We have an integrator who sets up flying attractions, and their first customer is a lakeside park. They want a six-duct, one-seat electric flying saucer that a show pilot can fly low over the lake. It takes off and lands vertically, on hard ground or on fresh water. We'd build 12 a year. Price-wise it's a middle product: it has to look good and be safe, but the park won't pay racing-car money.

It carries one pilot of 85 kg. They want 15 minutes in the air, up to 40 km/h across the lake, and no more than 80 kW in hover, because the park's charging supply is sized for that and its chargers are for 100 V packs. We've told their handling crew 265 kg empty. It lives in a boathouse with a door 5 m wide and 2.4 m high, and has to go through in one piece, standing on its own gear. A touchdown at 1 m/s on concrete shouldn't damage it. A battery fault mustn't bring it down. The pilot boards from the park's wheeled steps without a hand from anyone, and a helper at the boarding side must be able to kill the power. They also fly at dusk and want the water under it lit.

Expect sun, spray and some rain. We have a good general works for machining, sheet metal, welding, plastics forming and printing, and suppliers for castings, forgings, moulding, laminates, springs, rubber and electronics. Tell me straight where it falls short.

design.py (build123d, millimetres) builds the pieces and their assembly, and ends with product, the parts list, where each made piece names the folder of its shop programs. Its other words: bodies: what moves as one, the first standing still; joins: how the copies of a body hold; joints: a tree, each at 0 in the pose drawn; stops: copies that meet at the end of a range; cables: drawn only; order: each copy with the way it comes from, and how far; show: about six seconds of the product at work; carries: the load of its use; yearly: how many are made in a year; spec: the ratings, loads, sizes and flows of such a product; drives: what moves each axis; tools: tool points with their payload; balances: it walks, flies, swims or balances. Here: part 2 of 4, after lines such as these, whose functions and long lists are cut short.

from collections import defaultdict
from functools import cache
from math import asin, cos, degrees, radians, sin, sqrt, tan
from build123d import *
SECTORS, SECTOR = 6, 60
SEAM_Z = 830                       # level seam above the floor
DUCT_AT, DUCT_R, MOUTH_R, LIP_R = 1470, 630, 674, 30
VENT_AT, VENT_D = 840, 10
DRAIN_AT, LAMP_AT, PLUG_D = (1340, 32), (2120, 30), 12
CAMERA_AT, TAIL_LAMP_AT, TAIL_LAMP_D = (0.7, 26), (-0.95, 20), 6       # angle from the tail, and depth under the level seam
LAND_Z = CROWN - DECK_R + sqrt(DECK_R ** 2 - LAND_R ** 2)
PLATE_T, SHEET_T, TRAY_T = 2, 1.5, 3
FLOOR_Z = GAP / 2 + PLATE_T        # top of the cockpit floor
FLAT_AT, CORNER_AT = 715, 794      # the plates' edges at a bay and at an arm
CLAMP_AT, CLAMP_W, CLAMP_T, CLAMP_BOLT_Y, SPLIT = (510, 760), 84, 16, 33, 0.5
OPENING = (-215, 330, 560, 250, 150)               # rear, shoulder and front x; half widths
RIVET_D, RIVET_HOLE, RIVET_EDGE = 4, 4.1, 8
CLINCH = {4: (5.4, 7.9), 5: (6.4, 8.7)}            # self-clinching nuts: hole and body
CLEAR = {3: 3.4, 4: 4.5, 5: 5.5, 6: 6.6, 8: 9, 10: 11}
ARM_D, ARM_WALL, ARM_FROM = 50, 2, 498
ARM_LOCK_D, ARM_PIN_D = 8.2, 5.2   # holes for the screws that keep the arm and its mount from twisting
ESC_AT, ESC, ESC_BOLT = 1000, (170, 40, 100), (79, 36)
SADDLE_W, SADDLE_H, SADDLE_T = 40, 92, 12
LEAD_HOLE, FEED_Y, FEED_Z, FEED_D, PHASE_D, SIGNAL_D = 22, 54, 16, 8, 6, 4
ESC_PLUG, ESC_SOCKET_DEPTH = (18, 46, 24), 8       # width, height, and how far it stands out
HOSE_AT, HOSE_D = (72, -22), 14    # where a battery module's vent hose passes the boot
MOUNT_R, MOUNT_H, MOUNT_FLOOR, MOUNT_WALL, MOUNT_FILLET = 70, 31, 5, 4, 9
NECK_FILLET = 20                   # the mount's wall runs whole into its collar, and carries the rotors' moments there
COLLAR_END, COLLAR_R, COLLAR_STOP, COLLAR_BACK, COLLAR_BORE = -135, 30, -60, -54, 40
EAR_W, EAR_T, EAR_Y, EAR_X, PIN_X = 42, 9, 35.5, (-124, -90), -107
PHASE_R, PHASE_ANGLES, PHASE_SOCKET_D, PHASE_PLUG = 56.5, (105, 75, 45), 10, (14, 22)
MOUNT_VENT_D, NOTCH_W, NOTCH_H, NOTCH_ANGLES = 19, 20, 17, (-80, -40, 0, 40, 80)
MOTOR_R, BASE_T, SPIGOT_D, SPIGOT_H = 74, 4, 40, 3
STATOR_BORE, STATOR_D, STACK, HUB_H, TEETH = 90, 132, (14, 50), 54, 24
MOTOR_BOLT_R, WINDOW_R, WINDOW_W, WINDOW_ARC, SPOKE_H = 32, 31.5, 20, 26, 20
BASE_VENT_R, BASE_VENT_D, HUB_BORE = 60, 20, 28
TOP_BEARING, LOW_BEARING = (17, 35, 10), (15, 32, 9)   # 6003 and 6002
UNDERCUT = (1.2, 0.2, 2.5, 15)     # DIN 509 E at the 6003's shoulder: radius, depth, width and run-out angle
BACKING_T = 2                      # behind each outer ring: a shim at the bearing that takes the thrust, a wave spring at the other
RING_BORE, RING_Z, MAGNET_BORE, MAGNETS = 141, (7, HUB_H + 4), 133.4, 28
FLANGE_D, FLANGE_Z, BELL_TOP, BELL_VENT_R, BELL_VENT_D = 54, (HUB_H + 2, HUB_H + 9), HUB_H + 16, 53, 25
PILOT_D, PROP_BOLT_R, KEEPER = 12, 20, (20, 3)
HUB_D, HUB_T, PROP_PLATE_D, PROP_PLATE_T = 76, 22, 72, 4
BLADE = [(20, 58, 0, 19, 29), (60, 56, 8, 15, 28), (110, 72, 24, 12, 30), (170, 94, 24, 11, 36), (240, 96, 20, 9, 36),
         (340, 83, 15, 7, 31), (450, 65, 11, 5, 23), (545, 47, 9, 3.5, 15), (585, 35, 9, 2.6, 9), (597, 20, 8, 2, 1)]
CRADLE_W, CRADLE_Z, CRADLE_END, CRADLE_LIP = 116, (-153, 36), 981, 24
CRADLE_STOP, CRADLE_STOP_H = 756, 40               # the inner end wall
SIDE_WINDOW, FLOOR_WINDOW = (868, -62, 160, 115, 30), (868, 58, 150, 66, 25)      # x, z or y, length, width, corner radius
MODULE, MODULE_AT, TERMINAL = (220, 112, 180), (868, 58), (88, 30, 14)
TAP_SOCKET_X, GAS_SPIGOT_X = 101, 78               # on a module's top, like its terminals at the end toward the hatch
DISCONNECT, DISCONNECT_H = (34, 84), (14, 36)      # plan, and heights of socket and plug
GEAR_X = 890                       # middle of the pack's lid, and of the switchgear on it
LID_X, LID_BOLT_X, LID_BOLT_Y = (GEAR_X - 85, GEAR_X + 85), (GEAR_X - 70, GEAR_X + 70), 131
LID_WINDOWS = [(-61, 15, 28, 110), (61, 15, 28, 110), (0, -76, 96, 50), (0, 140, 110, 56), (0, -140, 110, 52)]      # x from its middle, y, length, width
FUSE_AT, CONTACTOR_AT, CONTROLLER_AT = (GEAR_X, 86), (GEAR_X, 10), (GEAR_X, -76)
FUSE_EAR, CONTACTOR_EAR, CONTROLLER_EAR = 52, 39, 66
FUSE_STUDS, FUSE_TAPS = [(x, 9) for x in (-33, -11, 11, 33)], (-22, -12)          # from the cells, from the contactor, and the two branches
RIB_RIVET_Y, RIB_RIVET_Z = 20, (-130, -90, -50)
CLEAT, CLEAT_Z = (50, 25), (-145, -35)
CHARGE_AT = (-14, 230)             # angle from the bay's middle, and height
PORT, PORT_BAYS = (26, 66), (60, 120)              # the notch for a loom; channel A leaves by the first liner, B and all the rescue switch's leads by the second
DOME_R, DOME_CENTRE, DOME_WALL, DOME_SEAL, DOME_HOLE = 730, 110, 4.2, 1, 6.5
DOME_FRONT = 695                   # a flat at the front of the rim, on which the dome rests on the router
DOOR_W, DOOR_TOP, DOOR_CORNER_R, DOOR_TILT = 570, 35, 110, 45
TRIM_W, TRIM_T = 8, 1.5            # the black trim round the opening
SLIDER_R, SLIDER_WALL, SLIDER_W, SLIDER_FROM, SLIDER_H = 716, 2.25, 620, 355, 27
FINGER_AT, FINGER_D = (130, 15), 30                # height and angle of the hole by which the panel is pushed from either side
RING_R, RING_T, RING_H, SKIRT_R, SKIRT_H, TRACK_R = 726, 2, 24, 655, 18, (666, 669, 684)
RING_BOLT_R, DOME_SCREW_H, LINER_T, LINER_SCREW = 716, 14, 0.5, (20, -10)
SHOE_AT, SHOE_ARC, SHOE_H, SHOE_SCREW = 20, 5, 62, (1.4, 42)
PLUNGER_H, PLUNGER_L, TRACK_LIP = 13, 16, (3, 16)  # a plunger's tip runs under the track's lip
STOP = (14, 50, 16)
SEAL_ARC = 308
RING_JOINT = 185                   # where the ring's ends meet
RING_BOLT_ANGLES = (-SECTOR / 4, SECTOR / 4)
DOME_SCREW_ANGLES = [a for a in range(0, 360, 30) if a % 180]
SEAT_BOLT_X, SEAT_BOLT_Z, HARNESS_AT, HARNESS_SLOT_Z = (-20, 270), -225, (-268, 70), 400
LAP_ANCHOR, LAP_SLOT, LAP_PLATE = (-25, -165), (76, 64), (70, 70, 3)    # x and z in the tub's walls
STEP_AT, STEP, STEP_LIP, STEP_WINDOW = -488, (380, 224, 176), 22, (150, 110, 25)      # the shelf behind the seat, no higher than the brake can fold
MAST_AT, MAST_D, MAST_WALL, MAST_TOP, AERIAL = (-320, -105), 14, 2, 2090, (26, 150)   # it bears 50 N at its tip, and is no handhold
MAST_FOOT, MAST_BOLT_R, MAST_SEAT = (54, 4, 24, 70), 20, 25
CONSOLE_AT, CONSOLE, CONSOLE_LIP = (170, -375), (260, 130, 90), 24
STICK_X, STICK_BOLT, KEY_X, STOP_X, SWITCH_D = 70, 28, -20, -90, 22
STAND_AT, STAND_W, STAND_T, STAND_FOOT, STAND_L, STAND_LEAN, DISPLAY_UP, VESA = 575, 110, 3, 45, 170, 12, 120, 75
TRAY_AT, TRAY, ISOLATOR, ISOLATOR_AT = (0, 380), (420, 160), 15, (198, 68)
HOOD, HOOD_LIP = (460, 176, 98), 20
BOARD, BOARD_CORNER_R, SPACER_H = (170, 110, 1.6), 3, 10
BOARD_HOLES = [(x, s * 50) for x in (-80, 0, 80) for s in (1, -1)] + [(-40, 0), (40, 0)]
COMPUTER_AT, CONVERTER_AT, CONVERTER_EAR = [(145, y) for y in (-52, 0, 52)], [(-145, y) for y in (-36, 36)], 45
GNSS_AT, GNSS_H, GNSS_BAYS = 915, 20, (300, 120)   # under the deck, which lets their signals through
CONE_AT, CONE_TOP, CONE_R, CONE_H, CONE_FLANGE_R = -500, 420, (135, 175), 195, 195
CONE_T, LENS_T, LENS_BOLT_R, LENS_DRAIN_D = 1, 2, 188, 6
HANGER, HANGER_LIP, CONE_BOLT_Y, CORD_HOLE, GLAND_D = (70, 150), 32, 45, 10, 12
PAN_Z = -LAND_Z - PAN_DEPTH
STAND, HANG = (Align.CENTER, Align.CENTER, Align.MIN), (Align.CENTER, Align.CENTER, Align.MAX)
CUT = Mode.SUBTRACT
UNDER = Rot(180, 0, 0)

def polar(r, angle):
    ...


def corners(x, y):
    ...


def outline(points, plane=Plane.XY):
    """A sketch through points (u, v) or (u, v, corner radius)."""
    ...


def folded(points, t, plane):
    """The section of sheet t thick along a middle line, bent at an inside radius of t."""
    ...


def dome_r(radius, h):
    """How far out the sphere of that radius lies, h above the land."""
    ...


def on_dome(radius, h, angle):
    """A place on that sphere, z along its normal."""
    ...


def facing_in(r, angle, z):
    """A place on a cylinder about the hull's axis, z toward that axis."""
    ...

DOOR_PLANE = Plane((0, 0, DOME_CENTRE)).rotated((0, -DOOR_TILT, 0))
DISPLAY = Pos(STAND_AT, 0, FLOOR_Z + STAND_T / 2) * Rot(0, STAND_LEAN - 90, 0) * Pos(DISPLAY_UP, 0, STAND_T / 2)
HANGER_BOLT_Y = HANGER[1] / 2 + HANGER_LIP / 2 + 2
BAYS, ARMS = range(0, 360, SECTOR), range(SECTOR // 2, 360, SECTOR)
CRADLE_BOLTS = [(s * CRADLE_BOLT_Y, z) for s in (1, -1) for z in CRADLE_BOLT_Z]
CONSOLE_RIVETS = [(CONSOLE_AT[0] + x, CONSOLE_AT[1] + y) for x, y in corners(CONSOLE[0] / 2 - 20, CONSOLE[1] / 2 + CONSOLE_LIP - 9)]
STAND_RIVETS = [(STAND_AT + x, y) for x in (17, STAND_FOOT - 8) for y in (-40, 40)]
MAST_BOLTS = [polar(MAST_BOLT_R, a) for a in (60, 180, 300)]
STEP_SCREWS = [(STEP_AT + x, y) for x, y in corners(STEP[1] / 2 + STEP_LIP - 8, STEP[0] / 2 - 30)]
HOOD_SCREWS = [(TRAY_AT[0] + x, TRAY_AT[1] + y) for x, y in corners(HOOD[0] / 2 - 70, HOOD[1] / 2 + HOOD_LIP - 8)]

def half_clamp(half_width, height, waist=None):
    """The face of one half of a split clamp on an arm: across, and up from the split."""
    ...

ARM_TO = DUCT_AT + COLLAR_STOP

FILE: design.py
def make_arm():
    with BuildPart() as p:
        with BuildSketch(Plane.YZ.offset(ARM_FROM)):
            Circle(ARM_D / 2)
            Circle(ARM_D / 2 - ARM_WALL, mode=CUT)
        extrude(amount=ARM_TO - ARM_FROM)
        with Locations((CLAMP_AT[0], 0, 0)):
            Cylinder(ARM_LOCK_D / 2, ARM_D, align=STAND, mode=CUT)
        with Locations((DUCT_AT + PIN_X, 0, 0)):
            Hole(ARM_PIN_D / 2)
        with Locations(Pos(ESC_AT, 0, 0) * Rot(90, 0, 0)):
            Hole(LEAD_HOLE / 2)
    return p.part


def lead_bush(hole, bore, depth):
    """A rubber bush that lines a hole; its flange lies on z = 0."""
    with BuildPart() as p:
        revolve(outline([(bore / 2, -depth), (hole / 2 + 0.1, -depth), (hole / 2 + 0.1, 0), (hole / 2 + 2, 0), (hole / 2 + 2, 1.5), (bore / 2, 1.5)], Plane.XZ), Axis.Z)
    return p.part


def saddle_face():
    return half_clamp(SADDLE_H / 2, SADDLE_W, [(26, SADDLE_W), (17, SADDLE_W - 9, 8), (-17, SADDLE_W - 9, 8), (-26, SADDLE_W)])


def make_saddle():
    """Drawn with z along the arm and y toward its speed controller."""
    with BuildPart() as p:
        extrude(saddle_face(), SADDLE_T / 2, both=True)
        with Locations(*[Pos(s * ESC_BOLT[1], 0, 0) * Rot(90, 0, 0) for s in (1, -1)]):
            Hole(CLEAR[5] / 2)
    return p.part


ESC_SOCKET = Pos(-ESC[0] / 2, FEED_Y - SADDLE_W, 0) * Rot(0, -90, 0)       # in a controller's inner end, z outward


def plug_face(grow=0):
    """The section of a controller's plug; one corner is cut off as its key."""
    y, x = ESC_PLUG[0] / 2 + grow, ESC_PLUG[1] / 2 + grow
    return outline([(x, y, 2), (-x, y, 2), (-x, -y, 2), (x - 5, -y), (x, 5 - y)])


def make_controller_plug():
    """Supply and CAN; its crimped contacts pass the boot's holes before they latch into it."""
    with BuildPart() as p:
        extrude(plug_face(), ESC_SOCKET_DEPTH, dir=(0, 0, -1))
        chamfer(p.faces().sort_by(Axis.Z)[0].edges(), 0.5)
        extrude(plug_face(1), ESC_PLUG[2], dir=(0, 0, 1))
    return p.part


def make_speed_controller():
    """Potted and finned; its back is y = 0, where the motor's leads are potted in. Two holes are counterbored, two tapped M5."""
    length, depth, height = ESC
    with BuildPart() as p:
        with BuildSketch(Plane.YZ):
            with Locations((depth / 2, 0)):
                RectangleRounded(depth, height, 4)
            with Locations(*[(depth, z) for z in (-24, -8, 8, 24)]):
                Rectangle(24, 9, mode=CUT)
            with Locations((9, height / 2), (9, -height / 2)):
                Rectangle(5, 8, mode=CUT)
        extrude(amount=length / 2, both=True)
        extrude(ESC_SOCKET * plug_face(), ESC_SOCKET_DEPTH + 0.5, dir=(1, 0, 0), mode=CUT)
        for s in (1, -1):
            with Locations(Pos(s * ESC_BOLT[0], depth, ESC_BOLT[1]) * Rot(-90, 0, 0)):
                CounterBoreHole(CLEAR[5] / 2, 4.75, depth - 10, depth)
            with Locations(Pos(s * ESC_BOLT[0], 0, -ESC_BOLT[1]) * Rot(90, 0, 0)):
                Hole(2.5, 14)
    return p.part


def mount_room():
    """The room for the leads and screw heads inside a mount half."""
    with BuildSketch() as s:
        Circle(MOUNT_R - MOUNT_WALL)
        split(bisect_by=Plane.YZ.offset(COLLAR_BACK))
        fillet(s.vertices(), NECK_FILLET)
    return s.sketch


def mount_plan():
    with BuildSketch() as s:
        Circle(MOUNT_R)
        with Locations((COLLAR_END / 2, 0)):
            Rectangle(-COLLAR_END, 2 * EAR_W)
        fillet(s.vertices().filter_by_position(Axis.X, -MOUNT_R, 0), NECK_FILLET)
    return s.sketch


PHASE_HOLES, PHASE_HOLE_D = [polar(PHASE_R, a) for a in PHASE_ANGLES], PHASE_SOCKET_D + 1
COLLAR_ROOT = -MOUNT_R - 6         # the collar is round from here to its end
MOUNT_VENTS = [polar(WINDOW_R + 2, a) for a in (0, 90, 180, 270)]
MOTOR_BOLTS = [polar(MOTOR_BOLT_R, a) for a in (45, 135, 225, 315)]
PROP_BOLTS = [polar(PROP_BOLT_R, a) for a in (45, 135, 225, 315)]


def collar_section():
    """Across the collar, in y and z: the half round and its two ears."""
    with BuildSketch() as s:
        Circle(COLLAR_R)
        Rectangle(2 * EAR_W + 40, 2 * EAR_T)
        fillet(s.vertices().filter_by_position(Axis.X, -COLLAR_R, COLLAR_R).filter_by(lambda v: abs(v.Y) > 1), MOUNT_FILLET)
    return s.sketch


def make_motor_mount():
    with BuildPart() as p:
        extrude(mount_plan(), MOUNT_H)
        extrude(mount_room(), MOUNT_H - MOUNT_FLOOR, mode=CUT)
        with BuildSketch(Plane.YZ.offset(COLLAR_END)):
            Rectangle(2 * EAR_W + 20, 2 * MOUNT_H + 20)
            add(collar_section(), mode=CUT)
        extrude(amount=COLLAR_ROOT - COLLAR_END, mode=CUT)
        with Locations(Pos(COLLAR_END, 0, 0) * Rot(0, -90, 0)):
            CounterBoreHole(COLLAR_BORE / 2, ARM_D / 2, COLLAR_STOP - COLLAR_END, COLLAR_BACK - COLLAR_END + 2)
        with Locations((COLLAR_END, 0, 0)):
            Box(2 * (COLLAR_ROOT - COLLAR_END), 2 * EAR_W + 2, 2 * SPLIT, mode=CUT)
        for angle in NOTCH_ANGLES:
            with Locations(Rot(0, 0, angle) * Pos(MOUNT_R - 3, 0, 0)):
                Box(14, NOTCH_W, 2 * NOTCH_H, mode=CUT)
        with Locations(*[(x, EAR_Y, EAR_T) for x in EAR_X]):
            Cylinder(5, MOUNT_H, align=STAND, mode=CUT)
        Hole(SPIGOT_D / 2)
        for places, d in ((MOTOR_BOLTS, CLEAR[6]), (MOUNT_VENTS, MOUNT_VENT_D), (PHASE_HOLES, PHASE_HOLE_D), ([(x, EAR_Y) for x in EAR_X], CLEAR[5]),
                          ([(x, -EAR_Y) for x in EAR_X] + [(PIN_X, 0)], 5)):
            with Locations(*places):
                Hole(d / 2)
    return p.part


# ---------------------------------------------------------------- motor and propeller
SEAT_Z = (LOW_BEARING[2] - SPIGOT_H + BACKING_T, HUB_H - TOP_BEARING[2] - BACKING_T)      # the shoulders of the two bearing seats


def base_section():
    top, low = TOP_BEARING[1] / 2 + 0.01, LOW_BEARING[1] / 2 + 0.01      # H7 seats
    seat, spigot = STATOR_BORE / 2 - 0.02, SPIGOT_D / 2 - 0.025
    outside = [(spigot - 0.5, -SPIGOT_H), (spigot, 0.5 - SPIGOT_H), (spigot, 0), (MOTOR_R - 0.5, 0), (MOTOR_R, 0.5), (MOTOR_R, BASE_T),
               (seat + 2, BASE_T), (seat + 2, STACK[0]), (seat, STACK[0]), (seat, HUB_H - 1), (seat - 1, HUB_H)]
    inside = [(top + 0.5, HUB_H), (top, HUB_H - 0.5), (top, SEAT_Z[1]), (HUB_BORE / 2, SEAT_Z[1]),
              (HUB_BORE / 2, SEAT_Z[0]), (low, SEAT_Z[0]), (low, 0.5 - SPIGOT_H), (low + 0.5, -SPIGOT_H)]
    return outside, inside


def base_window():
    with BuildSketch() as s:
        with BuildLine(mode=Mode.PRIVATE) as middle:
            CenterArc((0, 0), WINDOW_R, -WINDOW_ARC / 2, WINDOW_ARC)
        SlotArc(middle.edges()[0], WINDOW_W)
    return s.sketch


BASE_VENTS = [polar(BASE_VENT_R, a) for a in range(15, 360, 30)]
BELL_VENTS = [polar(BELL_VENT_R, a) for a in range(0, 360, 60)]
BASE_THREAD = 14


def make_motor_base():
    with BuildPart() as p:
        revolve(outline(sum(base_section(), []), Plane.XZ), Axis.Z)
        for angle in range(0, 360, 90):
            extrude(base_window().rotate(Axis.Z, angle), HUB_H, dir=(0, 0, 1), mode=CUT)
        with BuildSketch(Plane.XY.offset(SPOKE_H)):
            Circle(WINDOW_R + WINDOW_W / 2)
            Circle(WINDOW_R - WINDOW_W / 2, mode=CUT)
        extrude(amount=HUB_H, mode=CUT)
        with Locations(*BASE_VENTS):
            Hole(BASE_VENT_D / 2)
        with Locations(*[Pos(*b, 0) * UNDER for b in MOTOR_BOLTS]):
            Hole(3, BASE_THREAD)
            Hole(2.5, BASE_THREAD + 3)
    return p.part


YOKE_R, SHOE_R, TOOTH_W, COIL = STATOR_BORE / 2 + 5, STATOR_D / 2 - 2.5, 5, (12, 12.4, 5)


def make_stator_core():
    with BuildPart() as p:
        with BuildSketch(Plane.XY.offset(STACK[0])):
            Circle(STATOR_D / 2)
            Circle(SHOE_R, mode=CUT)
            with PolarLocations(SHOE_R, TEETH, 180 / TEETH):
                Rectangle(8, 3, mode=CUT)
            Circle(YOKE_R)
            with PolarLocations((YOKE_R + SHOE_R) / 2, TEETH):
                Rectangle(SHOE_R - YOKE_R + 2, TOOTH_W)
            Circle(STATOR_BORE / 2, mode=CUT)
        extrude(amount=STACK[1] - STACK[0])
    return p.part


def make_stator_winding():
    """A coil on each tooth, the ring under them that connects the phases, and three sockets that stand down through base and mount."""
    length, width, end_turn = COIL
    with BuildPart() as p:
        with PolarLocations(YOKE_R + 1 + length / 2, TEETH), Locations((0, 0, sum(STACK) / 2)):
            Box(length, width, STACK[1] - STACK[0] + 2 * end_turn)
            Box(length, TOOTH_W, STACK[1] - STACK[0], mode=CUT)
        with BuildSketch(Plane.XY.offset(STACK[0] - end_turn + 1)):
            Circle(YOKE_R + 7)
            Circle(YOKE_R + 2, mode=CUT)
        extrude(amount=-3)
        with Locations(*[(*xy, -MOUNT_FLOOR) for xy in PHASE_HOLES]):
            Cylinder(PHASE_SOCKET_D / 2, MOUNT_FLOOR + STACK[0] - end_turn + 1, align=STAND)
            Cylinder(PHASE_D / 2, PHASE_SOCKET_D, align=STAND, mode=CUT)
    return p.part


def make_motor_plug():
    """For the phases and the thermistor; its curve keys it. It lies inside the mount, with z = 0 on the mount's floor."""
    with BuildPart() as p:
        with BuildSketch():
            with BuildLine(mode=Mode.PRIVATE) as middle:
                CenterArc((0, 0), PHASE_R, PHASE_ANGLES[-1], PHASE_ANGLES[0] - PHASE_ANGLES[-1])
            SlotArc(middle.edges()[0], PHASE_PLUG[0])
        extrude(amount=-PHASE_PLUG[1])
        with Locations(*PHASE_HOLES):
            Cylinder(PHASE_D / 2, PHASE_SOCKET_D - 1, align=STAND)
        chamfer(p.edges().group_by(Axis.Z)[-1], 0.5)
    return p.part


def make_magnet_ring():
    with BuildPart() as p:
        with BuildSketch(Plane.XY.offset(RING_Z[0])):
            Circle(MOTOR_R)
            Circle(RING_BORE / 2, mode=CUT)
        extrude(amount=RING_Z[1] - RING_Z[0])
        with PolarLocations(MAGNET_BORE / 2 + 2.5, MAGNETS), Locations((0, 0, sum(STACK) / 2)):
            Box(5, 12, STACK[1] - STACK[0] + 2)
    return p.part


def bell_section():
    r, spigot, low = MOTOR_R + 1, RING_BORE / 2 - 0.02, RING_Z[1] - 5
    outside = [(spigot - 0.5, low), (spigot, low + 0.5), (spigot, RING_Z[1]), (r, RING_Z[1]), (r, BELL_TOP - 6), (r - 3, BELL_TOP - 3), (HUB_D / 2 + 1, BELL_TOP)]
    inside = [(PILOT_D / 2, BELL_TOP), (PILOT_D / 2, FLANGE_Z[1]), (spigot - 4, FLANGE_Z[1]), (spigot - 4, low)]
    return outside, inside


def make_bell():
    with BuildPart() as p:
        revolve(outline(sum(bell_section(), []), Plane.XZ), Axis.Z)
        for places, d in ((BELL_VENTS, BELL_VENT_D), (PROP_BOLTS, CLEAR[6])):
            with Locations(*places):
                Hole(d / 2)
    return p.part


SHAFT_THREAD = 13


def shaft_section():
    """From the keeper's end: the journals, the undercut, the shoulder and flange, and the pilot."""
    top, low = TOP_BEARING[0] / 2 + 0.004, LOW_BEARING[0] / 2 + 0.004      # k5 journals
    pilot, flange = PILOT_D / 2, FLANGE_D / 2
    end, step, tip = 0.3 - SPIGOT_H, LOW_BEARING[2] - SPIGOT_H, BELL_TOP + 12
    relief, journal = TOP_BEARING[0] / 2 - 0.05, HUB_H - TOP_BEARING[2]      # the upper bearing slides on as far as its own journal
    r, depth, width, run_out = UNDERCUT
    journals = [(low - 0.5, end), (low, end + 0.5), (low, step), (relief, step), (relief, journal - 1), (top, journal)]
    undercut = [(top, HUB_H - width), (top - depth, HUB_H - width + depth / tan(radians(run_out))), (top - depth, HUB_H, r)]
    shoulder = [(top + 2.5, HUB_H), (top + 2.5, FLANGE_Z[0]), (flange - 0.5, FLANGE_Z[0]), (flange, FLANGE_Z[0] + 0.5)]
    above = [(flange, FLANGE_Z[1]), (pilot + 0.015, FLANGE_Z[1]), (pilot + 0.015, tip - 1), (pilot - 1, tip)]
    return journals, undercut, shoulder, above


def make_shaft():
    """In forward flight the propeller bends it to and fro once a turn. Its bar is bought aged, in condition H1025."""
    section = sum(shaft_section(), [])
    with BuildPart() as p:
        revolve(outline([(0, section[0][1]), *section, (0, section[-1][1])], Plane.XZ), Axis.Z)
        with Locations(*PROP_BOLTS):
            Hole(3)
        with Locations(Pos(0, 0, section[0][1]) * UNDER):
            Hole(3, SHAFT_THREAD)
            Hole(2.5, SHAFT_THREAD + 3)
    return p.part


def disc_section(bore, outside, t):
    """The half section of a turned washer, its upper outer edge broken."""
    return [(bore / 2, 0), (outside / 2, 0), (outside / 2, t - 0.5), (outside / 2 - 0.5, t), (bore / 2, t)]


def make_keeper():
    """Clamps the lower bearing to the shaft, and so carries the upper rotor's thrust."""
    with BuildPart() as p:
        revolve(outline(disc_section(CLEAR[6], *KEEPER), Plane.XZ), Axis.Z)
    return p.part


def bearing_ring(bore, outside, width):
    with BuildPart() as p:
        Cylinder(outside / 2, width, align=STAND)
        Hole(bore / 2)
    return p.part


def backing(bearing):
    """A shim, or a wave spring drawn plain at its fitted height; it bears on that bearing's outer ring only."""
    return bearing_ring(bearing[1] - 7, bearing[1] - 0.2, BACKING_T)


def blade_section(r, chord, angle, thick, lead):
    """A cambered aerofoil; the blade lies along +x and its leading edge looks toward +y."""
    with BuildSketch(Plane.YZ.offset(r)) as s:
        with BuildLine(Plane.XY.rotated((0, 0, angle))):
            nose, tail, camber = lead - 0.03 * chord, lead - chord, min(0.03 * chord, angle / 2)
            ThreePointArc((tail, 0.4), (lead - 0.5 * chord, camber + thick / 2), (nose, thick / 4))
            Polyline((nose, thick / 4), (lead, 0), (nose, -thick / 4))
            ThreePointArc((nose, -thick / 4), (lead - 0.5 * chord, camber - thick / 2), (tail, -0.4))
            Line((tail, -0.4), (tail, 0.4))
        make_face()
    return s.sketch


@cache
def make_propeller_ccw():
    with BuildPart() as p:
        blade = loft([blade_section(*station) for station in BLADE], ruled=True)
        add(blade.rotate(Axis.Z, 180))
        Cylinder(HUB_D / 2, HUB_T)
        Hole(PILOT_D / 2 + 0.1)
        with Locations(*PROP_BOLTS):
            Hole(CLEAR[6] / 2)
    return p.part


def make_propeller_cw():
    with BuildPart() as p:
        add(mirror(make_propeller_ccw(), Plane.XZ, mode=Mode.PRIVATE))
    return p.part


def make_propeller_plate():
    with BuildPart() as p:
        revolve(outline(disc_section(PILOT_D, PROP_PLATE_D, PROP_PLATE_T), Plane.XZ), Axis.Z)
        with Locations(*PROP_BOLTS):
            Hole(CLEAR[6] / 2)
    return p.part


# ---------------------------------------------------------------- battery bays
CRADLE_X = (FLAT_AT + 2 * SHEET_T + 4, CRADLE_END - SHEET_T - 4)
CRADLE_HEEL = [(CRADLE_X[0], -40), (CRADLE_STOP + SHEET_T + 4, CRADLE_Z[0] + 8)]      # a side wall's slanted inner edge; the floor begins at its foot
CRADLE_TAB = (-31, 31, 23)         # its lower and upper edge, and how far it stands out
END_WALL = [(CRADLE_W - 4, CRADLE_Z[0] + 20), (35, CLEAT_Z[1] + 5)]      # half width and height of its corners
MODULE_Z = CRADLE_Z[0] + SHEET_T
MODULE_TOP, LID_Z = MODULE_Z + MODULE[2], CRADLE_Z[1] + TRAY_T
LID_BOLTS = [(x, s * LID_BOLT_Y) for x in LID_BOLT_X for s in (1, -1)]
GEAR_SCREWS = [(x + s * ear, y) for (x, y), ear in ((FUSE_AT, FUSE_EAR), (CONTACTOR_AT, CONTACTOR_EAR), (CONTROLLER_AT, CONTROLLER_EAR)) for s in (1, -1)]

def make_cradle():
    """Its four walls locate two modules, and the lid holds them down."""
    t = SHEET_T
    y, lip, low, top = CRADLE_W + t / 2, CRADLE_W + CRADLE_LIP, CRADLE_Z[0] + t / 2, CRADLE_Z[1] - t / 2
    with BuildPart() as p:
        extrude(folded([(-lip, top), (-y, top), (-y, low), (y, low), (y, top), (lip, top)], t, Plane.YZ.offset(CRADLE_X[0])), CRADLE_X[1] - CRADLE_X[0], dir=(1, 0, 0))
        heel, under = CRADLE_HEEL[1][0], CRADLE_Z[0] - t
        extrude(outline([*CRADLE_HEEL, (heel, under), (CRADLE_X[0], under)], Plane.XZ), lip, both=True, mode=CUT)
        extrude(folded([(heel, low), (CRADLE_STOP - t / 2, low), (CRADLE_STOP - t / 2, CRADLE_Z[0] + CRADLE_STOP_H)], t, Plane.XZ), END_WALL[0][0], both=True)
        extrude(folded([(CRADLE_X[1], low), (CRADLE_END + t / 2, low), (CRADLE_END + t / 2, END_WALL[0][1])], t, Plane.XZ), END_WALL[0][0], both=True)
        extrude(outline(END_WALL + [(-y, z) for y, z in END_WALL[::-1]], Plane.YZ.offset(CRADLE_END)), t)
        for s in (1, -1):
            extrude(folded([(CRADLE_X[0], s * y), (FLAT_AT + t / 2, s * y), (FLAT_AT + t / 2, s * (CRADLE_W + CRADLE_TAB[2]))], t, Plane.XY.offset(CRADLE_TAB[0])),
                    CRADLE_TAB[1] - CRADLE_TAB[0], dir=(0, 0, 1))
        with BuildSketch(Plane.XY.offset(CRADLE_Z[0])), Locations(*[(FLOOR_WINDOW[0], s * FLOOR_WINDOW[1]) for s in (1, -1)]):
            RectangleRounded(*FLOOR_WINDOW[2:])
        extrude(amount=t, mode=CUT)
        with BuildSketch(Plane.XZ), Locations(SIDE_WINDOW[:2]):
            RectangleRounded(*SIDE_WINDOW[2:])
        extrude(amount=lip, both=True, mode=CUT)
        with Locations(*[(*b, top) for b in LID_BOLTS]):
            Cylinder(CLINCH[5][0] / 2, 2 * t, mode=CUT)
        with Locations(*[Pos(FLAT_AT, y, z) * Rot(0, 90, 0) for y, z in CRADLE_BOLTS]):
            Cylinder(CLEAR[6] / 2, 4 * t, mode=CUT)
        with Locations(*[Pos(CRADLE_END, RIB_RIVET_Y, z) * Rot(0, 90, 0) for z in RIB_RIVET_Z]):
            Cylinder(RIVET_HOLE / 2, 4 * t, mode=CUT)
    return p.part


def make_battery_module():
    x, y, h = TERMINAL
    with BuildPart() as p:
        with BuildSketch():
            RectangleRounded(*MODULE[:2], 6)
        extrude(amount=MODULE[2])
        with Locations((x, y, MODULE[2]), (x, -y, MODULE[2])):
            Cylinder(8, h, align=STAND)
        with Locations((x, y, MODULE[2] + h), (x, -y, MODULE[2] + h)):
            Hole(3, 12)
        with Locations((TAP_SOCKET_X, 0, MODULE[2])):
            Box(10, 20, 8, align=STAND)    # socket for the cell taps and thermistor
        with Locations((GAS_SPIGOT_X, 0, MODULE[2])):
            Cylinder(HOSE_D / 2 - 2, h, align=STAND)       # the sealed case's only way out for gas
    return p.part


LINK_Y = MODULE_AT[1] - TERMINAL[1]
DISCONNECT_PINS = [(0, 10), (0, -10)]


def make_disconnect_socket():
    """Screwed on the two modules' inner terminals, which it shrouds; z = 0 is their top."""
    with BuildPart() as p:
        with BuildSketch(Plane.XY.offset(1 - TERMINAL[2])):
            RectangleRounded(*DISCONNECT, 8)
        extrude(amount=TERMINAL[2] - 1 + DISCONNECT_H[0])
        with Locations((0, LINK_Y), (0, -LINK_Y)):
            Cylinder(8.5, TERMINAL[2], align=HANG, mode=CUT)
            with Locations((0, 0, DISCONNECT_H[0])):
                CounterBoreHole(CLEAR[6] / 2, 5.5, DISCONNECT_H[0] - PLATE_T)
        with Locations(*[(*xy, DISCONNECT_H[0]) for xy in DISCONNECT_PINS]):
            Hole(4, DISCONNECT_H[0] - 1)
    return p.part


def make_service_disconnect():
    """A plug that holds the pack's main fuse; pulled, it parts the pack into two halves of 50 V."""
    h = DISCONNECT_H[1]
    with BuildPart() as p:
        with BuildSketch():
            RectangleRounded(*DISCONNECT, 8)
        extrude(amount=h)
        with Locations(*DISCONNECT_PINS):
            Cylinder(4, DISCONNECT_H[0] - 2, align=HANG)
        chamfer(p.edges().group_by(Axis.Z)[0], 0.5)
        with BuildSketch(Plane.YZ), Locations((0, h + 8)):
            RectangleRounded(DISCONNECT[1] - 10, 36, 10)
            RectangleRounded(DISCONNECT[1] - 24, 22, 4, mode=CUT)
        extrude(amount=5, both=True)       # the handle
    return p.part


def make_terminal_boot():
    """Grips a terminal screw's head and covers post and lug; z = 0 is the post's top, and the lug points to -x."""
    head = PLATE_T + 6
    with BuildPart() as p:
        with BuildSketch(Plane.XY.offset(1 - TERMINAL[2])), Locations((-8, 0)):
            SlotCenterToCenter(16, 22)
        extrude(amount=TERMINAL[2] + 12)
        with BuildSketch(Plane.XY.offset(PLATE_T + 0.5)), Locations((-15, 0)):
            SlotCenterToCenter(30, 17)
        extrude(amount=-TERMINAL[2] - PLATE_T, mode=CUT)
        with Locations((-10, 0, 0)):
            Box(20, 12, 11, align=(Align.MAX, Align.CENTER, Align.MIN), mode=CUT)
        Cylinder(4.9, head, align=STAND, mode=CUT)
    return p.part


def make_cable_lug():
    """Its barrel points to -x."""
    with BuildPart() as p:
        with BuildSketch(), Locations((-5, 0)):
            SlotCenterToCenter(10, 14)
        extrude(amount=PLATE_T)
        with Locations(Pos(-11, 0, 5) * Rot(0, -90, 0)):
            Cylinder(5.5, 12, align=STAND)
        Hole(CLEAR[6] / 2)
    return p.part


def make_pack_lid():
    with BuildPart() as p:
        with BuildSketch(), Locations((GEAR_X, 0)):
            RectangleRounded(LID_X[1] - LID_X[0], 2 * (CRADLE_W + CRADLE_LIP), 8)
        extrude(amount=TRAY_T)
        with BuildSketch():
            for x, y, length, width in LID_WINDOWS:
                with Locations((GEAR_X + x, y)):
                    RectangleRounded(length, width, 10)
        extrude(amount=TRAY_T, mode=CUT)
        for places, d in ((LID_BOLTS, CLEAR[5]), (GEAR_SCREWS, CLINCH[4][0])):
            with Locations(*places):
                Hole(d / 2)
    return p.part


def make_pack_pad():
    """Soft sponge; the lid squeezes it from 10 to 7.5 on the modules."""
    with BuildPart() as p:
        with BuildSketch():
            RectangleRounded(60, 2 * CRADLE_W - 20, 5)
        extrude(amount=10)
    return p.part


def eared(ear, width):
    """The mounting foot of a bought unit: a slot with a hole for M4 at each end."""
    with BuildSketch() as s:
        SlotCenterToCenter(2 * ear, width)
        with Locations((ear, 0), (-ear, 0)):
            Circle(CLEAR[4] / 2, mode=CUT)
    return s.sketch


def make_fuse():
    """A fuse for each speed controller's branch, and a socket for the fused taps."""
    with BuildPart() as p:
        extrude(eared(FUSE_EAR, 20), 3)
        Box(88, 44, 22, align=STAND)
        with Locations((*FUSE_TAPS, 22)):
            Box(24, 12, 8, align=STAND)
        with Locations(*[(*xy, 22) for xy in FUSE_STUDS]):
            Cylinder(6, 12, align=STAND)
    return p.part


def make_contactor():
    with BuildPart() as p:
        extrude(eared(CONTACTOR_EAR, 18), 3)
        Cylinder(30, 58, align=STAND)
        fillet(p.edges().sort_by(Axis.Z)[-1], 3)
        with Locations((0, 14, 58), (0, -14, 58)):
            Cylinder(6, 14, align=STAND)
        with Locations((0, 0, 58)):
            Box(44, 3, 16, align=STAND)
    return p.part


def make_pack_controller():
    with BuildPart() as p:
        extrude(eared(CONTROLLER_EAR, 18), 3)
        with BuildSketch():
            RectangleRounded(116, 66, 5)
        extrude(amount=28)
        with Locations((42, -14, 28), (-42, -14, 28)):
            Cylinder(6, 12, align=STAND)
        with Locations((0, 16, 28)):
            Box(96, 14, 8, align=STAND)
    return p.part


# ---------------------------------------------------------------- dome
def bubble(radius, rise=74):
    """The half section of a ball about the dome's centre, from its crown to past the deck, in the 2 degree steps of its turned tool."""
    arc = [(radius * sin(radians(a)), DOME_CENTRE + radius * cos(radians(a))) for a in range(0, rise + 3, 2)]
    return outline([*arc, (0, arc[-1][1])], Plane.XZ)


DOOR_EDGE = (Vector(DOOR_TOP, 0, sqrt(DOME_R ** 2 - DOOR_TOP ** 2)).dot(DOOR_PLANE.x_dir))


def door_outline(grow=0):
    """The opening behind the seat, seen square to it."""
    x, y, r = DOOR_EDGE + grow, DOOR_W / 2 + grow, DOOR_CORNER_R + grow
    return outline([(-DOME_R - 20, -y), (x, -y, r), (x, y, r), (-DOME_R - 20, y)])


def make_dome():
    with BuildPart() as p:
        revolve(bubble(DOME_R), Axis.Z)
        split(bisect_by=Plane.XY.offset(LAND_Z + RING_T + 0.5))
        revolve(bubble(DOME_R - DOME_WALL), Axis.Z, mode=CUT)
        extrude(DOOR_PLANE * door_outline(), DOME_R + 10, mode=CUT)
        split(bisect_by=Plane.YZ.offset(DOME_FRONT), keep=Keep.BOTTOM)
        with Locations(*[on_dome(DOME_R, DOME_SCREW_H, a) for a in DOME_SCREW_ANGLES]):
            Cylinder(DOME_HOLE / 2, 20, mode=CUT)
    return p.part


def make_door_trim():
    """An angle of rubber over the opening's cut edge, drawn in its place."""
    prism = lambda grow: DOOR_PLANE * door_outline(grow)
    with BuildPart() as p:
        revolve(bubble(DOME_R + TRIM_T), Axis.Z)
        extrude(prism(TRIM_W), DOME_R + 10, mode=Mode.INTERSECT)
        extrude(prism(-TRIM_T), DOME_R + 10, mode=CUT)
        split(bisect_by=Plane.XY.offset(LAND_Z + RING_H + 1))
        revolve(bubble(DOME_R - DOME_WALL), Axis.Z, mode=CUT)
        with BuildPart(mode=CUT):
            revolve(bubble(DOME_R + 0.1), Axis.Z)
            extrude(prism(-0.1), DOME_R + 10, mode=CUT)
    return p.part


SLIDER_SCREWS = [s * SHOE_AT + e * SHOE_SCREW[0] for s in (1, -1) for e in (1, -1)]


def make_access_panel():
    """Drawn about +x; it stops short of the mast."""
    with BuildPart() as p:
        revolve(bubble(SLIDER_R).rotate(Axis.Z, -90), Axis.Z, 180)
        with Locations((SLIDER_FROM, 0, LAND_Z + SLIDER_H)):
            Box(DOME_R, SLIDER_W, DOME_R, align=(Align.MIN, Align.CENTER, Align.MIN), mode=Mode.INTERSECT)
        revolve(bubble(SLIDER_R - SLIDER_WALL).rotate(Axis.Z, -90), Axis.Z, 180, mode=CUT)
        with Locations(*[on_dome(SLIDER_R, SHOE_SCREW[1], a) for a in SLIDER_SCREWS]):
            Cylinder(CLEAR[4] / 2, 20, mode=CUT)
        with Locations(on_dome(SLIDER_R, *FINGER_AT)):
            Cylinder(FINGER_D / 2, 20, mode=CUT)
    return p.part


RING_FACE, RING_UPRIGHT = DOME_R - DOME_WALL - DOME_SEAL, 5


def ring_section():
    """Radius and height above the land: skirt for the liners, foot, upright for the dome, and the panel's track."""
    low, high, lip = dome_r(RING_FACE, RING_T), dome_r(RING_FACE, RING_H), TRACK_R[0] - TRACK_LIP[0]
    return [(SKIRT_R, -SKIRT_H), (SKIRT_R + RING_T, -SKIRT_H), (SKIRT_R + RING_T, 0), (RING_R, 0), (RING_R, RING_T), (low, RING_T), (high, RING_H),
            (high - RING_UPRIGHT, RING_H), (low - RING_UPRIGHT, RING_T), (TRACK_R[1], RING_T), (TRACK_R[1], RING_H - 2), (lip, RING_H - 2),
            (lip, TRACK_LIP[1]), (TRACK_R[0], TRACK_LIP[1]), (TRACK_R[0], RING_T), (SKIRT_R, RING_T)]


RING_BOLTS = [polar(RING_BOLT_R, b + a) for b in BAYS for a in RING_BOLT_ANGLES]
LINER_SCREWS = [b + s * LINER_SCREW[0] for b in BAYS for s in (1, -1)]


def make_dome_ring():
    with BuildPart() as p:
        revolve(outline([(r, LAND_Z + h) for r, h in ring_section()], Plane.XZ.rotated((0, 0, RING_JOINT))), Axis.Z)
        with Locations(*RING_BOLTS):
            Hole(CLEAR[5] / 2)
        with Locations(*[on_dome(DOME_R, DOME_SCREW_H, a) for a in DOME_SCREW_ANGLES]):
            Cylinder(2.5, 26, mode=CUT)
        with Locations(*[facing_in(SKIRT_R, a, LAND_Z + LINER_SCREW[1]) for a in LINER_SCREWS]):
            Cylinder(CLINCH[4][0] / 2, 10, mode=CUT)
    return p.part


def make_dome_seal():
    """Sponge tape, drawn free; a washer at each screw sets its squeeze to a third. It ends at the opening."""
    section = [(-0.15, RING_T + 1), (1.5 * DOME_SEAL, RING_T + 1), (1.5 * DOME_SEAL, RING_H - 1), (-0.15, RING_H - 1)]
    with BuildPart() as p:
        revolve(outline([(dome_r(RING_FACE + out, z), LAND_Z + z) for out, z in section], Plane.XZ.rotated((0, 0, -SEAL_ARC / 2))), Axis.Z, SEAL_ARC)
        with Locations(*[on_dome(DOME_R, DOME_SCREW_H, a) for a in DOME_SCREW_ANGLES]):
            Cylinder(5.25, 26, mode=CUT)
    return p.part


SHOE_R_IN = TRACK_R[0] - 13


def make_shoe():
    """Runs in the ring's track and hooks over its inner wall."""
    face, inner, outer, top = SLIDER_R - SLIDER_WALL - 0.15, TRACK_R[0] - TRACK_LIP[0] - 0.4, TRACK_R[1] + 0.4, RING_H - 1.5
    section = [(outer, RING_T + 0.1), (TRACK_R[2], RING_T + 0.1), (TRACK_R[2], RING_H - 4), (TRACK_R[2] - 5, SLIDER_H - 0.3), (dome_r(face, SLIDER_H - 0.3), SLIDER_H - 0.3),
               (dome_r(face, SHOE_SCREW[1]), SHOE_SCREW[1]), (dome_r(face, SHOE_H), SHOE_H), (SHOE_R_IN, SHOE_H), (SHOE_R_IN, 5), (inner, 5), (inner, top), (outer, top)]
    with BuildPart() as p:
        revolve(outline([(r, LAND_Z + h) for r, h in section], Plane.XZ.rotated((0, 0, -SHOE_ARC / 2))), Axis.Z, SHOE_ARC)
        with Locations(*[on_dome(SLIDER_R, SHOE_SCREW[1], s * SHOE_SCREW[0]) for s in (1, -1)]):
            Cylinder(1.4, 32, mode=CUT)
        with Locations(facing_in(TRACK_R[0], 0, LAND_Z + PLUNGER_H)):
            Cylinder(3, PLUNGER_L, align=STAND, mode=CUT)
    return p.part


def make_plunger():
    """Its sprung pin rubs on the track, so that the panel stays where it is left and yet opens with a push."""
    with BuildPart() as p:
        revolve(outline([(0, 0), (0, -PLUNGER_L), (1.2, -PLUNGER_L), (1.2, 1 - PLUNGER_L), (2.5, 1 - PLUNGER_L), (2.5, 0)], Plane.XZ), Axis.Z)
        with BuildSketch():
            RegularPolygon(1.25, 6, major_radius=False)
        extrude(amount=-2.5, mode=CUT)
    return p.part


def make_end_stop():
    with BuildPart() as p:
        Box(*STOP, align=STAND)
    return p.part


LINER_ARC, LINER_R, LINER_TOP = SECTOR - 0.1, SKIRT_R - LINER_T - 0.1, LAND_Z - 1


def make_liner():
    """One sixth of the cockpit's wall, and the hatch of a battery bay."""
    with BuildPart() as p:
        wall = [(LINER_R, FLOOR_Z), (LINER_R + LINER_T, FLOOR_Z), (LINER_R + LINER_T, LINER_TOP), (LINER_R, LINER_TOP)]
        revolve(outline(wall, Plane.XZ.rotated((0, 0, -LINER_ARC / 2))), Axis.Z, LINER_ARC)
        for s in (1, -1):
            with Locations(facing_in(LINER_R, s * LINER_SCREW[0], LAND_Z + LINER_SCREW[1])):
                Cylinder(CLEAR[4] / 2, 6, mode=CUT)
        with Locations(facing_in(LINER_R, *CHARGE_AT)):
            Cylinder(SWITCH_D / 2 + 0.25, 6, mode=CUT)
    return p.part


def make_port_liner():
    with BuildPart() as p:
        add(make_liner())
        with Locations((LINER_R, 0, FLOOR_Z)):
            Box(20, *PORT, align=STAND, mode=CUT)
    return p.part


def make_port_grommet():
    """Lines a port's edge, and closes round the loom; it stands on z = 0."""
    width, height = PORT
    with BuildPart() as p:
        Box(5, width + 8, height + 4, align=STAND)
        Box(LINER_T, width + 8, height + 4, align=STAND, mode=CUT)
        Box(LINER_T, width, height, align=STAND)
        Box(5, width - 12, height - 5, align=STAND, mode=CUT)
    return p.part


# ---------------------------------------------------------------- cockpit
SEAT_W = OPENING[3]


def make_seat():
    """Fixed-back bucket seat with side mounts, drawn in its place."""
    side = [(-120, -262, 70), (325, -262, 50), (325, -115, 40), (45, -70, 110), (-20, 70, 150), (-75, 340, 120), (-205, 475, 80), (-232, 620, 24), (-300, 620, 24)]
    half = [(SEAT_W - 5, -300), (SEAT_W - 5, 60, 150), (222, 190, 200), (258, 400, 70), (138, 490, 70), (118, 612, 60)]
    hollow = [(400, -150), (200, -172, 300), (-78, -226, 60), (-264, 690), (400, 690)]
    with BuildPart() as p:
        extrude(outline(side, Plane.XZ), 300, both=True)
        extrude(outline(half + [(-q[0], *q[1:]) for q in half[::-1]], Plane.YZ), 400, both=True, mode=Mode.INTERSECT)
        with BuildPart(mode=CUT) as room:
            extrude(outline(hollow, Plane.XZ), 198, both=True)
            fillet(room.edges().filter_by(Plane.XZ).filter_by_position(Axis.X, -200, 350).filter_by_position(Axis.Z, -300, 600), 45)
        with BuildSketch(Plane.YZ), Locations((HARNESS_AT[1], HARNESS_SLOT_Z), (-HARNESS_AT[1], HARNESS_SLOT_Z)):
            RectangleRounded(76, 44, 12)
        extrude(amount=-400, mode=CUT)
        with BuildSketch(Plane.XZ), Locations((LAP_ANCHOR[0], LAP_ANCHOR[1] + 4)):
            RectangleRounded(*LAP_SLOT, 12)
        extrude(amount=SEAT_W, both=True, mode=CUT)
        with Locations(*[Pos(x, s * SEAT_W, SEAT_BOLT_Z) * Rot(-90 * s, 0, 0) for x in SEAT_BOLT_X for s in (1, -1)]):
            Cylinder(15, 8, align=HANG)
            Hole(4, 18)
    return p.part


def make_harness():
    """Two shoulder straps and the two halves of the lap belt, each from its anchor plate through a slot in the seat to the buckle."""
    x, y = HARNESS_AT
    buckle, (lap_x, lap_z) = Pos(95, 0, -186) * Rot(0, -11, 0), LAP_ANCHOR
    lap = [(buckle, 0), (buckle, 110), (Pos(lap_x, 0, lap_z + 20), 190), (Pos(lap_x, 0, lap_z + 20), SEAT_W - 2)]
    run = [(x + 20, FLOOR_Z + 2), (x + 36, FLOOR_Z + 2), (-274, HARNESS_SLOT_Z - 20), (-194, HARNESS_SLOT_Z - 20), (-82, -165), (-40, -205), (90, -186)]
    with BuildPart() as p:
        for s in (1, -1):
            with BuildSketch(Plane.XZ.offset(s * y)):
                with BuildLine():
                    FilletPolyline(*run, radius=6)
                trace(line_width=2)
            extrude(amount=24, both=True)
            with Locations((x + 3, s * y, FLOOR_Z)):
                Box(42, 48, 4, align=STAND)
                with Locations((-3, 0, 0)):
                    Hole(CLEAR[10] / 2, 5)
            for at, out in lap:
                with BuildSketch(Plane(at * Pos(0, s * out, 0) * Plane.XZ.location)):
                    Rectangle(50, 3)
            loft(ruled=True)
            with Locations(Pos(lap_x, s * SEAT_W, lap_z) * Rot(90 * s, 0, 0)):
                Box(54, 46, 4, align=STAND)
                Cylinder(CLEAR[10] / 2, 4, align=STAND, mode=CUT)
        with Locations(buckle):
            Cylinder(34, 18, align=STAND)
    return p.part


def mast_foot_section():
    d, t, boss, h = MAST_FOOT
    return [(d / 2, 0), (d / 2, t), (boss / 2, t), (boss / 2, h - 1), (boss / 2 - 1, h)]


MAST_CORD_Z, MAST_CORD_D, MAST_BORE = 12, 8, MAST_D - 2 * MAST_WALL


def mast_seat():
    h, seat = MAST_FOOT[3], MAST_D / 2 + 0.05
    return [(seat + 0.5, h), (seat, h - 0.5), (seat, MAST_SEAT), (MAST_BORE / 2, MAST_SEAT)]


def make_mast_foot():
    with BuildPart() as p:
        revolve(outline([(MAST_BORE / 2, 0), *mast_foot_section(), *mast_seat()], Plane.XZ), Axis.Z)
        with Locations(*MAST_BOLTS):
            Hole(2)
        with Locations(Pos(0, 0, MAST_CORD_Z) * Rot(-90, 0, 0)):
            Cylinder(MAST_CORD_D / 2, 20, align=STAND, mode=CUT)
    return p.part


MAST_L = MAST_TOP - AERIAL[1] + 30 - SEAM_Z - FLOOR_Z - MAST_SEAT


def make_mast():
    with BuildPart() as p:
        Cylinder(MAST_D / 2, MAST_L, align=STAND)
        Hole(MAST_BORE / 2)
    return p.part


def make_aerial():
    d, h = AERIAL
    with BuildPart() as p:
        revolve(outline([(MAST_D / 2 + 0.05, 0), (d / 2 - 3, 0), (d / 2, 12), (d / 2, h, d / 2 - 2), (0, h), (0, 30), (MAST_D / 2 + 0.05, 30)], Plane.XZ), Axis.Z)
    return p.part


def hat(width, height, lip, t):
    """The middle line of a hat section that stands on z = 0."""
    y, low, top = width / 2 - t / 2, t / 2, height - t / 2
    return [(-width / 2 - lip, low), (-y, low), (-y, top), (y, top), (y, low), (width / 2 + lip, low)]


CONSOLE_HOLES = [(STICK_X, 0, 44), (KEY_X, 0, SWITCH_D + 0.5), (STOP_X, 0, SWITCH_D + 0.5)] + [(STICK_X + x, y, CLEAR[4]) for x, y in corners(STICK_BOLT, STICK_BOLT)]


def make_console():
    with BuildPart() as p:
        extrude(folded(hat(*CONSOLE[1:], CONSOLE_LIP, PLATE_T), PLATE_T, Plane.YZ), CONSOLE[0] / 2, both=True)
        for x, y, d in CONSOLE_HOLES + [(x - CONSOLE_AT[0], y - CONSOLE_AT[1], RIVET_HOLE) for x, y in CONSOLE_RIVETS]:
            with Locations((x, y, 0)):
                Hole(d / 2)
    return p.part


STEP_HOLES = [(y, STEP_AT - x, CLEAR[5]) for x, y in STEP_SCREWS]
STEP_WINDOWS = [(s * (STEP[0] / 4 - 4), STEP[2] / 2 - 4) for s in (1, -1)]
HOOD_HOLES = [(x - TRAY_AT[0], y - TRAY_AT[1], CLEAR[5]) for x, y in HOOD_SCREWS]


def make_step():
    """The pilot's tread between the sill and the seat; drawn with x across the cockpit."""
    with BuildPart() as p:
        extrude(folded(hat(*STEP[1:], STEP_LIP, TRAY_T), TRAY_T, Plane.YZ), STEP[0] / 2, both=True)
        for x, y, d in STEP_HOLES:
            with Locations((x, y, 0)):
                Hole(d / 2)
        with BuildSketch(Plane.XZ), Locations(*STEP_WINDOWS):
            RectangleRounded(*STEP_WINDOW)
        extrude(amount=STEP[1], both=True, mode=CUT)
    return p.part


def make_hood():
    """Keeps rain, feet and dropped things off the avionics; cables and air pass at its ends."""
    with BuildPart() as p:
        extrude(folded(hat(*HOOD[1:], HOOD_LIP, SHEET_T), SHEET_T, Plane.YZ), HOOD[0] / 2, both=True)
        for x, y, d in HOOD_HOLES:
            with Locations((x, y, 0)):
                Hole(d / 2)
    return p.part


def make_side_stick():
    """Roll, pitch and, by its twist, yaw; the thumb wheel commands climb and descent. Its flange lies under the panel, z = 0."""
    with BuildPart() as p:
        Box(70, 70, 45, align=HANG)
        revolve(outline([(0, 0), (21, 0), (21, 8), (15, 16), (18, 22), (11, 32), (14, 38), (8, 48), (15, 56), (17, 110), (20, 140, 14), (0, 146)], Plane.XZ), Axis.Z)
        with Locations(Pos(-10, 0, 124) * Rot(90, 0, 0)):
            Cylinder(11, 8)
        with Locations(*corners(STICK_BOLT, STICK_BOLT)):
            Cylinder(2, 10, align=HANG, mode=CUT)
    return p.part


def make_key_switch():
    with BuildPart() as p:
        revolve(outline([(0, -40), (9, -40), (9, -14), (SWITCH_D / 2, -14), (SWITCH_D / 2, 0), (15, 0), (15, 6), (11, 10), (0, 10)], Plane.XZ), Axis.Z)
        with Locations((0, 0, 10)):
            Box(22, 2.5, 24, align=STAND)
    return p.part


def make_stop_button():
    """Its collar stands above the mushroom, so that an elbow cannot cut the rotors."""
    with BuildPart() as p:
        revolve(outline([(0, -40), (9, -40), (9, -14), (SWITCH_D / 2, -14), (SWITCH_D / 2, 0), (30, 0), (33, 30), (31, 30), (28, 3), (15, 3), (15, 8), (9, 8), (9, 14),
                         (20, 14), (20, 24, 6), (0, 26)], Plane.XZ), Axis.Z)
    return p.part


def make_rescue_switch():
    """A helper turns it from the ground; it opens both stop loops."""
    with BuildPart() as p:
        revolve(outline([(0, -40), (9, -40), (9, -14), (SWITCH_D / 2, -14), (SWITCH_D / 2, 0), (15, 0), (15, 4), (12, 5), (12, 42, 3), (0, 42)], Plane.XZ), Axis.Z)
    return p.part


def make_charge_socket():
    with BuildPart() as p:
        revolve(outline([(0, -28), (9, -28), (9, -14), (SWITCH_D / 2, -14), (SWITCH_D / 2, 0), (14, 0), (14, 3), (12, 3), (12, 12, 2), (0, 12)], Plane.XZ), Axis.Z)
    return p.part


def make_display_stand():
    with BuildPart() as p:
        tip = (STAND_AT + STAND_L * sin(radians(STAND_LEAN)), FLOOR_Z + STAND_T / 2 + STAND_L * cos(radians(STAND_LEAN)))
        extrude(folded([(STAND_AT + STAND_FOOT, FLOOR_Z + STAND_T / 2), (STAND_AT, FLOOR_Z + STAND_T / 2), tip], STAND_T, Plane.XZ), STAND_W / 2, both=True)
        with Locations(*[(*r, FLOOR_Z) for r in STAND_RIVETS]):
            Cylinder(RIVET_HOLE / 2, 4 * STAND_T, mode=CUT)
        with Locations(*[DISPLAY * Pos(*c) for c in corners(VESA / 2, VESA / 2)]):
            Cylinder(CLEAR[4] / 2, 4 * STAND_T, mode=CUT)
    return p.part


def make_display():
    """Its back is z = 0, with a VESA 75 pattern."""
    with BuildPart() as p:
        with BuildSketch():
            RectangleRounded(150, 230, 10)
        extrude(amount=24)
        with Locations((0, 0, 24)):
            Box(122, 200, 2, mode=CUT)
        with Locations(*corners(VESA / 2, VESA / 2)):
            Cylinder(2, 8, align=STAND, mode=CUT)
    return p.part


# ---------------------------------------------------------------- avionics
CONVERTER_SCREWS = [(x + s * CONVERTER_EAR, y) for x, y in CONVERTER_AT for s in (1, -1)]


def make_avionics_tray():
    with BuildPart() as p:
        with BuildSketch():
            RectangleRounded(*TRAY, 10)
            RectangleRounded(60, 80, 12, mode=CUT)
            with Locations((66, 0), (-66, 0)):
                RectangleRounded(32, 80, 12, mode=CUT)
        extrude(amount=TRAY_T)
        for places, d in ((corners(*ISOLATOR_AT), CLEAR[4]), (BOARD_HOLES, 3), (CONVERTER_SCREWS, CLINCH[4][0])):
            with Locations(*places):
                Hole(d / 2)
    return p.part


def make_isolator():
    with BuildPart() as p:
        Cylinder(ISOLATOR / 2, ISOLATOR, align=STAND)
        for end in (Pos(0, 0, ISOLATOR), UNDER):
            with Locations(end):
                Hole(2, 6.5)
    return p.part


def make_spacer():
    with BuildPart() as p:
        with BuildSketch():
            RegularPolygon(2.75, 6, major_radius=False)
        extrude(amount=SPACER_H)
        Cylinder(1.5, 5, align=HANG)
        with Locations((0, 0, SPACER_H)):
            Hole(1.5, 7)
    return p.part


def make_interface_board():
    with BuildPart() as p:
        with BuildSketch():
            RectangleRounded(*BOARD[:2], BOARD_CORNER_R)
        extrude(amount=BOARD[2])
        with Locations(*BOARD_HOLES):
            Hole(1.6)
    return p.part


def boxed(length, width, height, socket):
    """A potted unit with a socket on top."""
    with BuildPart() as p:
        with BuildSketch():
            RectangleRounded(length, width, 4)
        extrude(amount=height)
        with Locations((socket, 0, height)):
            Box(10, width - 14, 6, align=STAND)
    return p.part


def make_flight_computer():
    return boxed(80, 44, 20, -28)


def make_radio():
    return boxed(90, 50, 18, 30)


def make_altimeter():
    return boxed(90, 70, 20, -30)


def make_bilge_sensor():
    return boxed(40, 26, 12, -10)


def make_converter():
    with BuildPart() as p:
        extrude(eared(CONVERTER_EAR, 16), 3)
        Box(74, 58, 26, align=STAND)
        with Locations(*[(0, y, 26) for y in range(-20, 21, 10)]):
            Box(74, 5, 12, mode=CUT)
    return p.part


def make_satellite_receiver():
    with BuildPart() as p:
        revolve(outline([(0, 0), (38, 0), (38, GNSS_H, 6), (0, GNSS_H)], Plane.XZ), Axis.Z)
    return p.part


# ---------------------------------------------------------------- under the belly
def cone_line(out):
    """Radius and height of the cone's inside (0) or outside (its thickness); it is drawn mouth up."""
    slope = (CONE_R[1] - CONE_R[0]) / CONE_H
    side = out * sqrt(1 + slope ** 2)
    return [(CORD_HOLE / 2, -out), (CONE_R[0] + side - out * slope, -out, 8 + out), (CONE_R[1] + side - out * slope, CONE_H - out, 6 - out), (CONE_FLANGE_R, CONE_H - out)]


LENS_BOLTS = [polar(LENS_BOLT_R, a) for a in range(45, 360, 90)]
RIM_HOLES = [(*xy, CLEAR[4]) for xy in LENS_BOLTS] + [(0, s * LENS_BOLT_R, 4) for s in (1, -1)]      # for the lens's screws and the lanyards


def make_cone():
    with BuildPart() as p:
        revolve(outline(cone_line(CONE_T) + cone_line(0)[::-1], Plane.XZ), Axis.Z)
        for x, y, d in RIM_HOLES + [(0, s * CONE_BOLT_Y, CLEAR[6]) for s in (1, -1)]:
            with Locations((x, y, 0)):
                Hole(d / 2)
    return p.part


def make_cone_lens():
    """The cone floods when the craft floats, and drains through the lens."""
    with BuildPart() as p:
        Cylinder(CONE_FLANGE_R, LENS_T, align=STAND)
        for x, y, d in RIM_HOLES + [(0, 0, LENS_DRAIN_D)]:
            with Locations((x, y, 0)):
                Hole(d / 2)
    return p.part


def make_floodlight():
    with BuildPart() as p:
        revolve(outline([(0, 0), (80, 0), (80, 60), (125, 110), (125, 122), (0, 122)], Plane.XZ), Axis.Z)
        with Locations((0, CONE_BOLT_Y, 0), (0, -CONE_BOLT_Y, 0)):
            Cylinder(3, 14, align=STAND, mode=CUT)
    return p.part


HANGER_H = round(SEAM_Z + PAN_Z - CONE_TOP)


def make_hanger():
    with BuildPart() as p:
        extrude(folded(hat(HANGER[1], HANGER_H, HANGER_LIP, PLATE_T), PLATE_T, Plane.YZ), HANGER[0] / 2, both=True)
        Hole(CORD_HOLE / 2)
        with Locations(*[(0, s * y, 0) for s in (1, -1) for y in (CONE_BOLT_Y, HANGER_BOLT_Y)]):
            Hole(CLEAR[6] / 2)
    return p.part


def push_in_plug(hole, head):
    r = hole / 2
    with BuildPart() as p:
        revolve(outline([(0, -9), (r - 1, -9), (r + 0.2, -6), (r + 0.2, 0), (head / 2, 0), (head / 2 - 1, 3), (0, 3)], Plane.XZ), Axis.Z)
    return p.part


def make_drain_plug():
    return push_in_plug(PLUG_D, 22)


def make_vent():
    return push_in_plug(VENT_D, 15)


def make_nose_lamp():
    with BuildPart() as p:
        revolve(outline([(0, -12), (PLUG_D / 2 - 0.2, -12), (PLUG_D / 2 - 0.2, 0.2), (28, 0.2), (28, 6), (22, 8), (18, 20, 12), (0, 22)], Plane.XZ), Axis.Z)
    return p.part


def make_tail_camera():
    """Its x points up the rim."""
    with BuildPart() as p:
        revolve(outline([(0, -12), (PLUG_D / 2 - 0.05, -12), (PLUG_D / 2 - 0.05, 0.05), (13, 0.05), (13, 3), (7, 4), (7, 10), (0, 10)], Plane.XZ), Axis.Z)
        with BuildSketch(Plane.XY.offset(9)), Locations((-3, 0)):
            RectangleRounded(24, 44, 4)
        extrude(amount=18)
        with Locations((-3, 0, 27)):
            Cylinder(7, 3, align=STAND)
    return p.part

def make_tail_lamp():
    with BuildPart() as p:
        with BuildSketch(Plane.XY.offset(0.05)):
            RectangleRounded(12, 32, 3)
        extrude(amount=9)
        with Locations((0, 0, 1)):
            Cylinder(TAIL_LAMP_D / 2 - 0.2, 9, align=HANG)
    return p.part


# ---------------------------------------------------------------- standard parts
CAP = {3: (5.5, 2.5), 4: (7, 3), 5: (8.5, 4), 6: (10, 5), 8: (13, 6), 10: (16, 8)}          # head, key
BUTTON = {3: (5.7, 1.65, 2), 4: (7.6, 2.2, 2.5), 5: (9.5, 2.75, 3), 6: (10.5, 3.3, 4), 8: (14, 4.4, 5)}   # head, height, key
LOCK_NUT = {4: (7, 3.2, 5), 5: (8, 4.7, 6.2), 6: (10, 5.2, 7), 8: (13, 6.8, 9.2), 10: (16, 8.4, 11.4)}       # across flats, hexagon, in all


def screw(d, length, head, key):
    """A socket screw whose head has that half section."""
    with BuildPart() as p:
        revolve(outline([(0, -length), (d / 2 - 0.4, -length), (d / 2, 0.4 - length), (d / 2, 0), *head, (0, head[-1][1])], Plane.XZ), Axis.Z)
        with BuildSketch(Plane.XY.offset(head[-1][1])):
            RegularPolygon(key / 2, 6, major_radius=False)
        extrude(amount=-0.55 * head[-1][1], mode=CUT)
    return p.part


def cap_screw(d, length):
    r, key = CAP[d][0] / 2, CAP[d][1]
    return screw(d, length, [(r, 0), (r, 0.9 * d), (0.9 * r, d)], key)


def button_screw(d, length):
    r, h, key = BUTTON[d][0] / 2, *BUTTON[d][1:]
    return screw(d, length, [(r, 0), (r, 0.2 * h), (0.8 * r, 0.65 * h), (0.48 * r, h)], key)


def hexagon_nut(d, flats, height, collar=0):
    with BuildPart() as p:
        with BuildSketch():
            RegularPolygon(flats / 2, 6, major_radius=False)
        extrude(amount=height)
        if collar:
            Cylinder(0.45 * flats, collar, align=STAND)
        Hole(d / 2)
    return p.part


def lock_nut(d):
    return hexagon_nut(d, *LOCK_NUT[d])


def rivet(grip):
    r = RIVET_D / 2
    with BuildPart() as p:
        revolve(outline([(0, -grip - 2.4), (2.2, -grip - 1.7), (3.5, -grip), (r, -grip), (r, 0), (3.5, 0), (2.2, 1.7), (0, 2.4)], Plane.XZ), Axis.Z)
    return p.part


def washer(bore, outside, t):
    return bearing_ring(bore, outside, t)


def make_tapping_screw():
    with BuildPart() as p:
        revolve(outline([(0, -13), (0.35, -13), (1.75, -10.2), (1.75, 0), (3.3, 0), (3.3, 1.7), (2.2, 2.9), (0, 2.9)], Plane.XZ), Axis.Z)
    return p.part
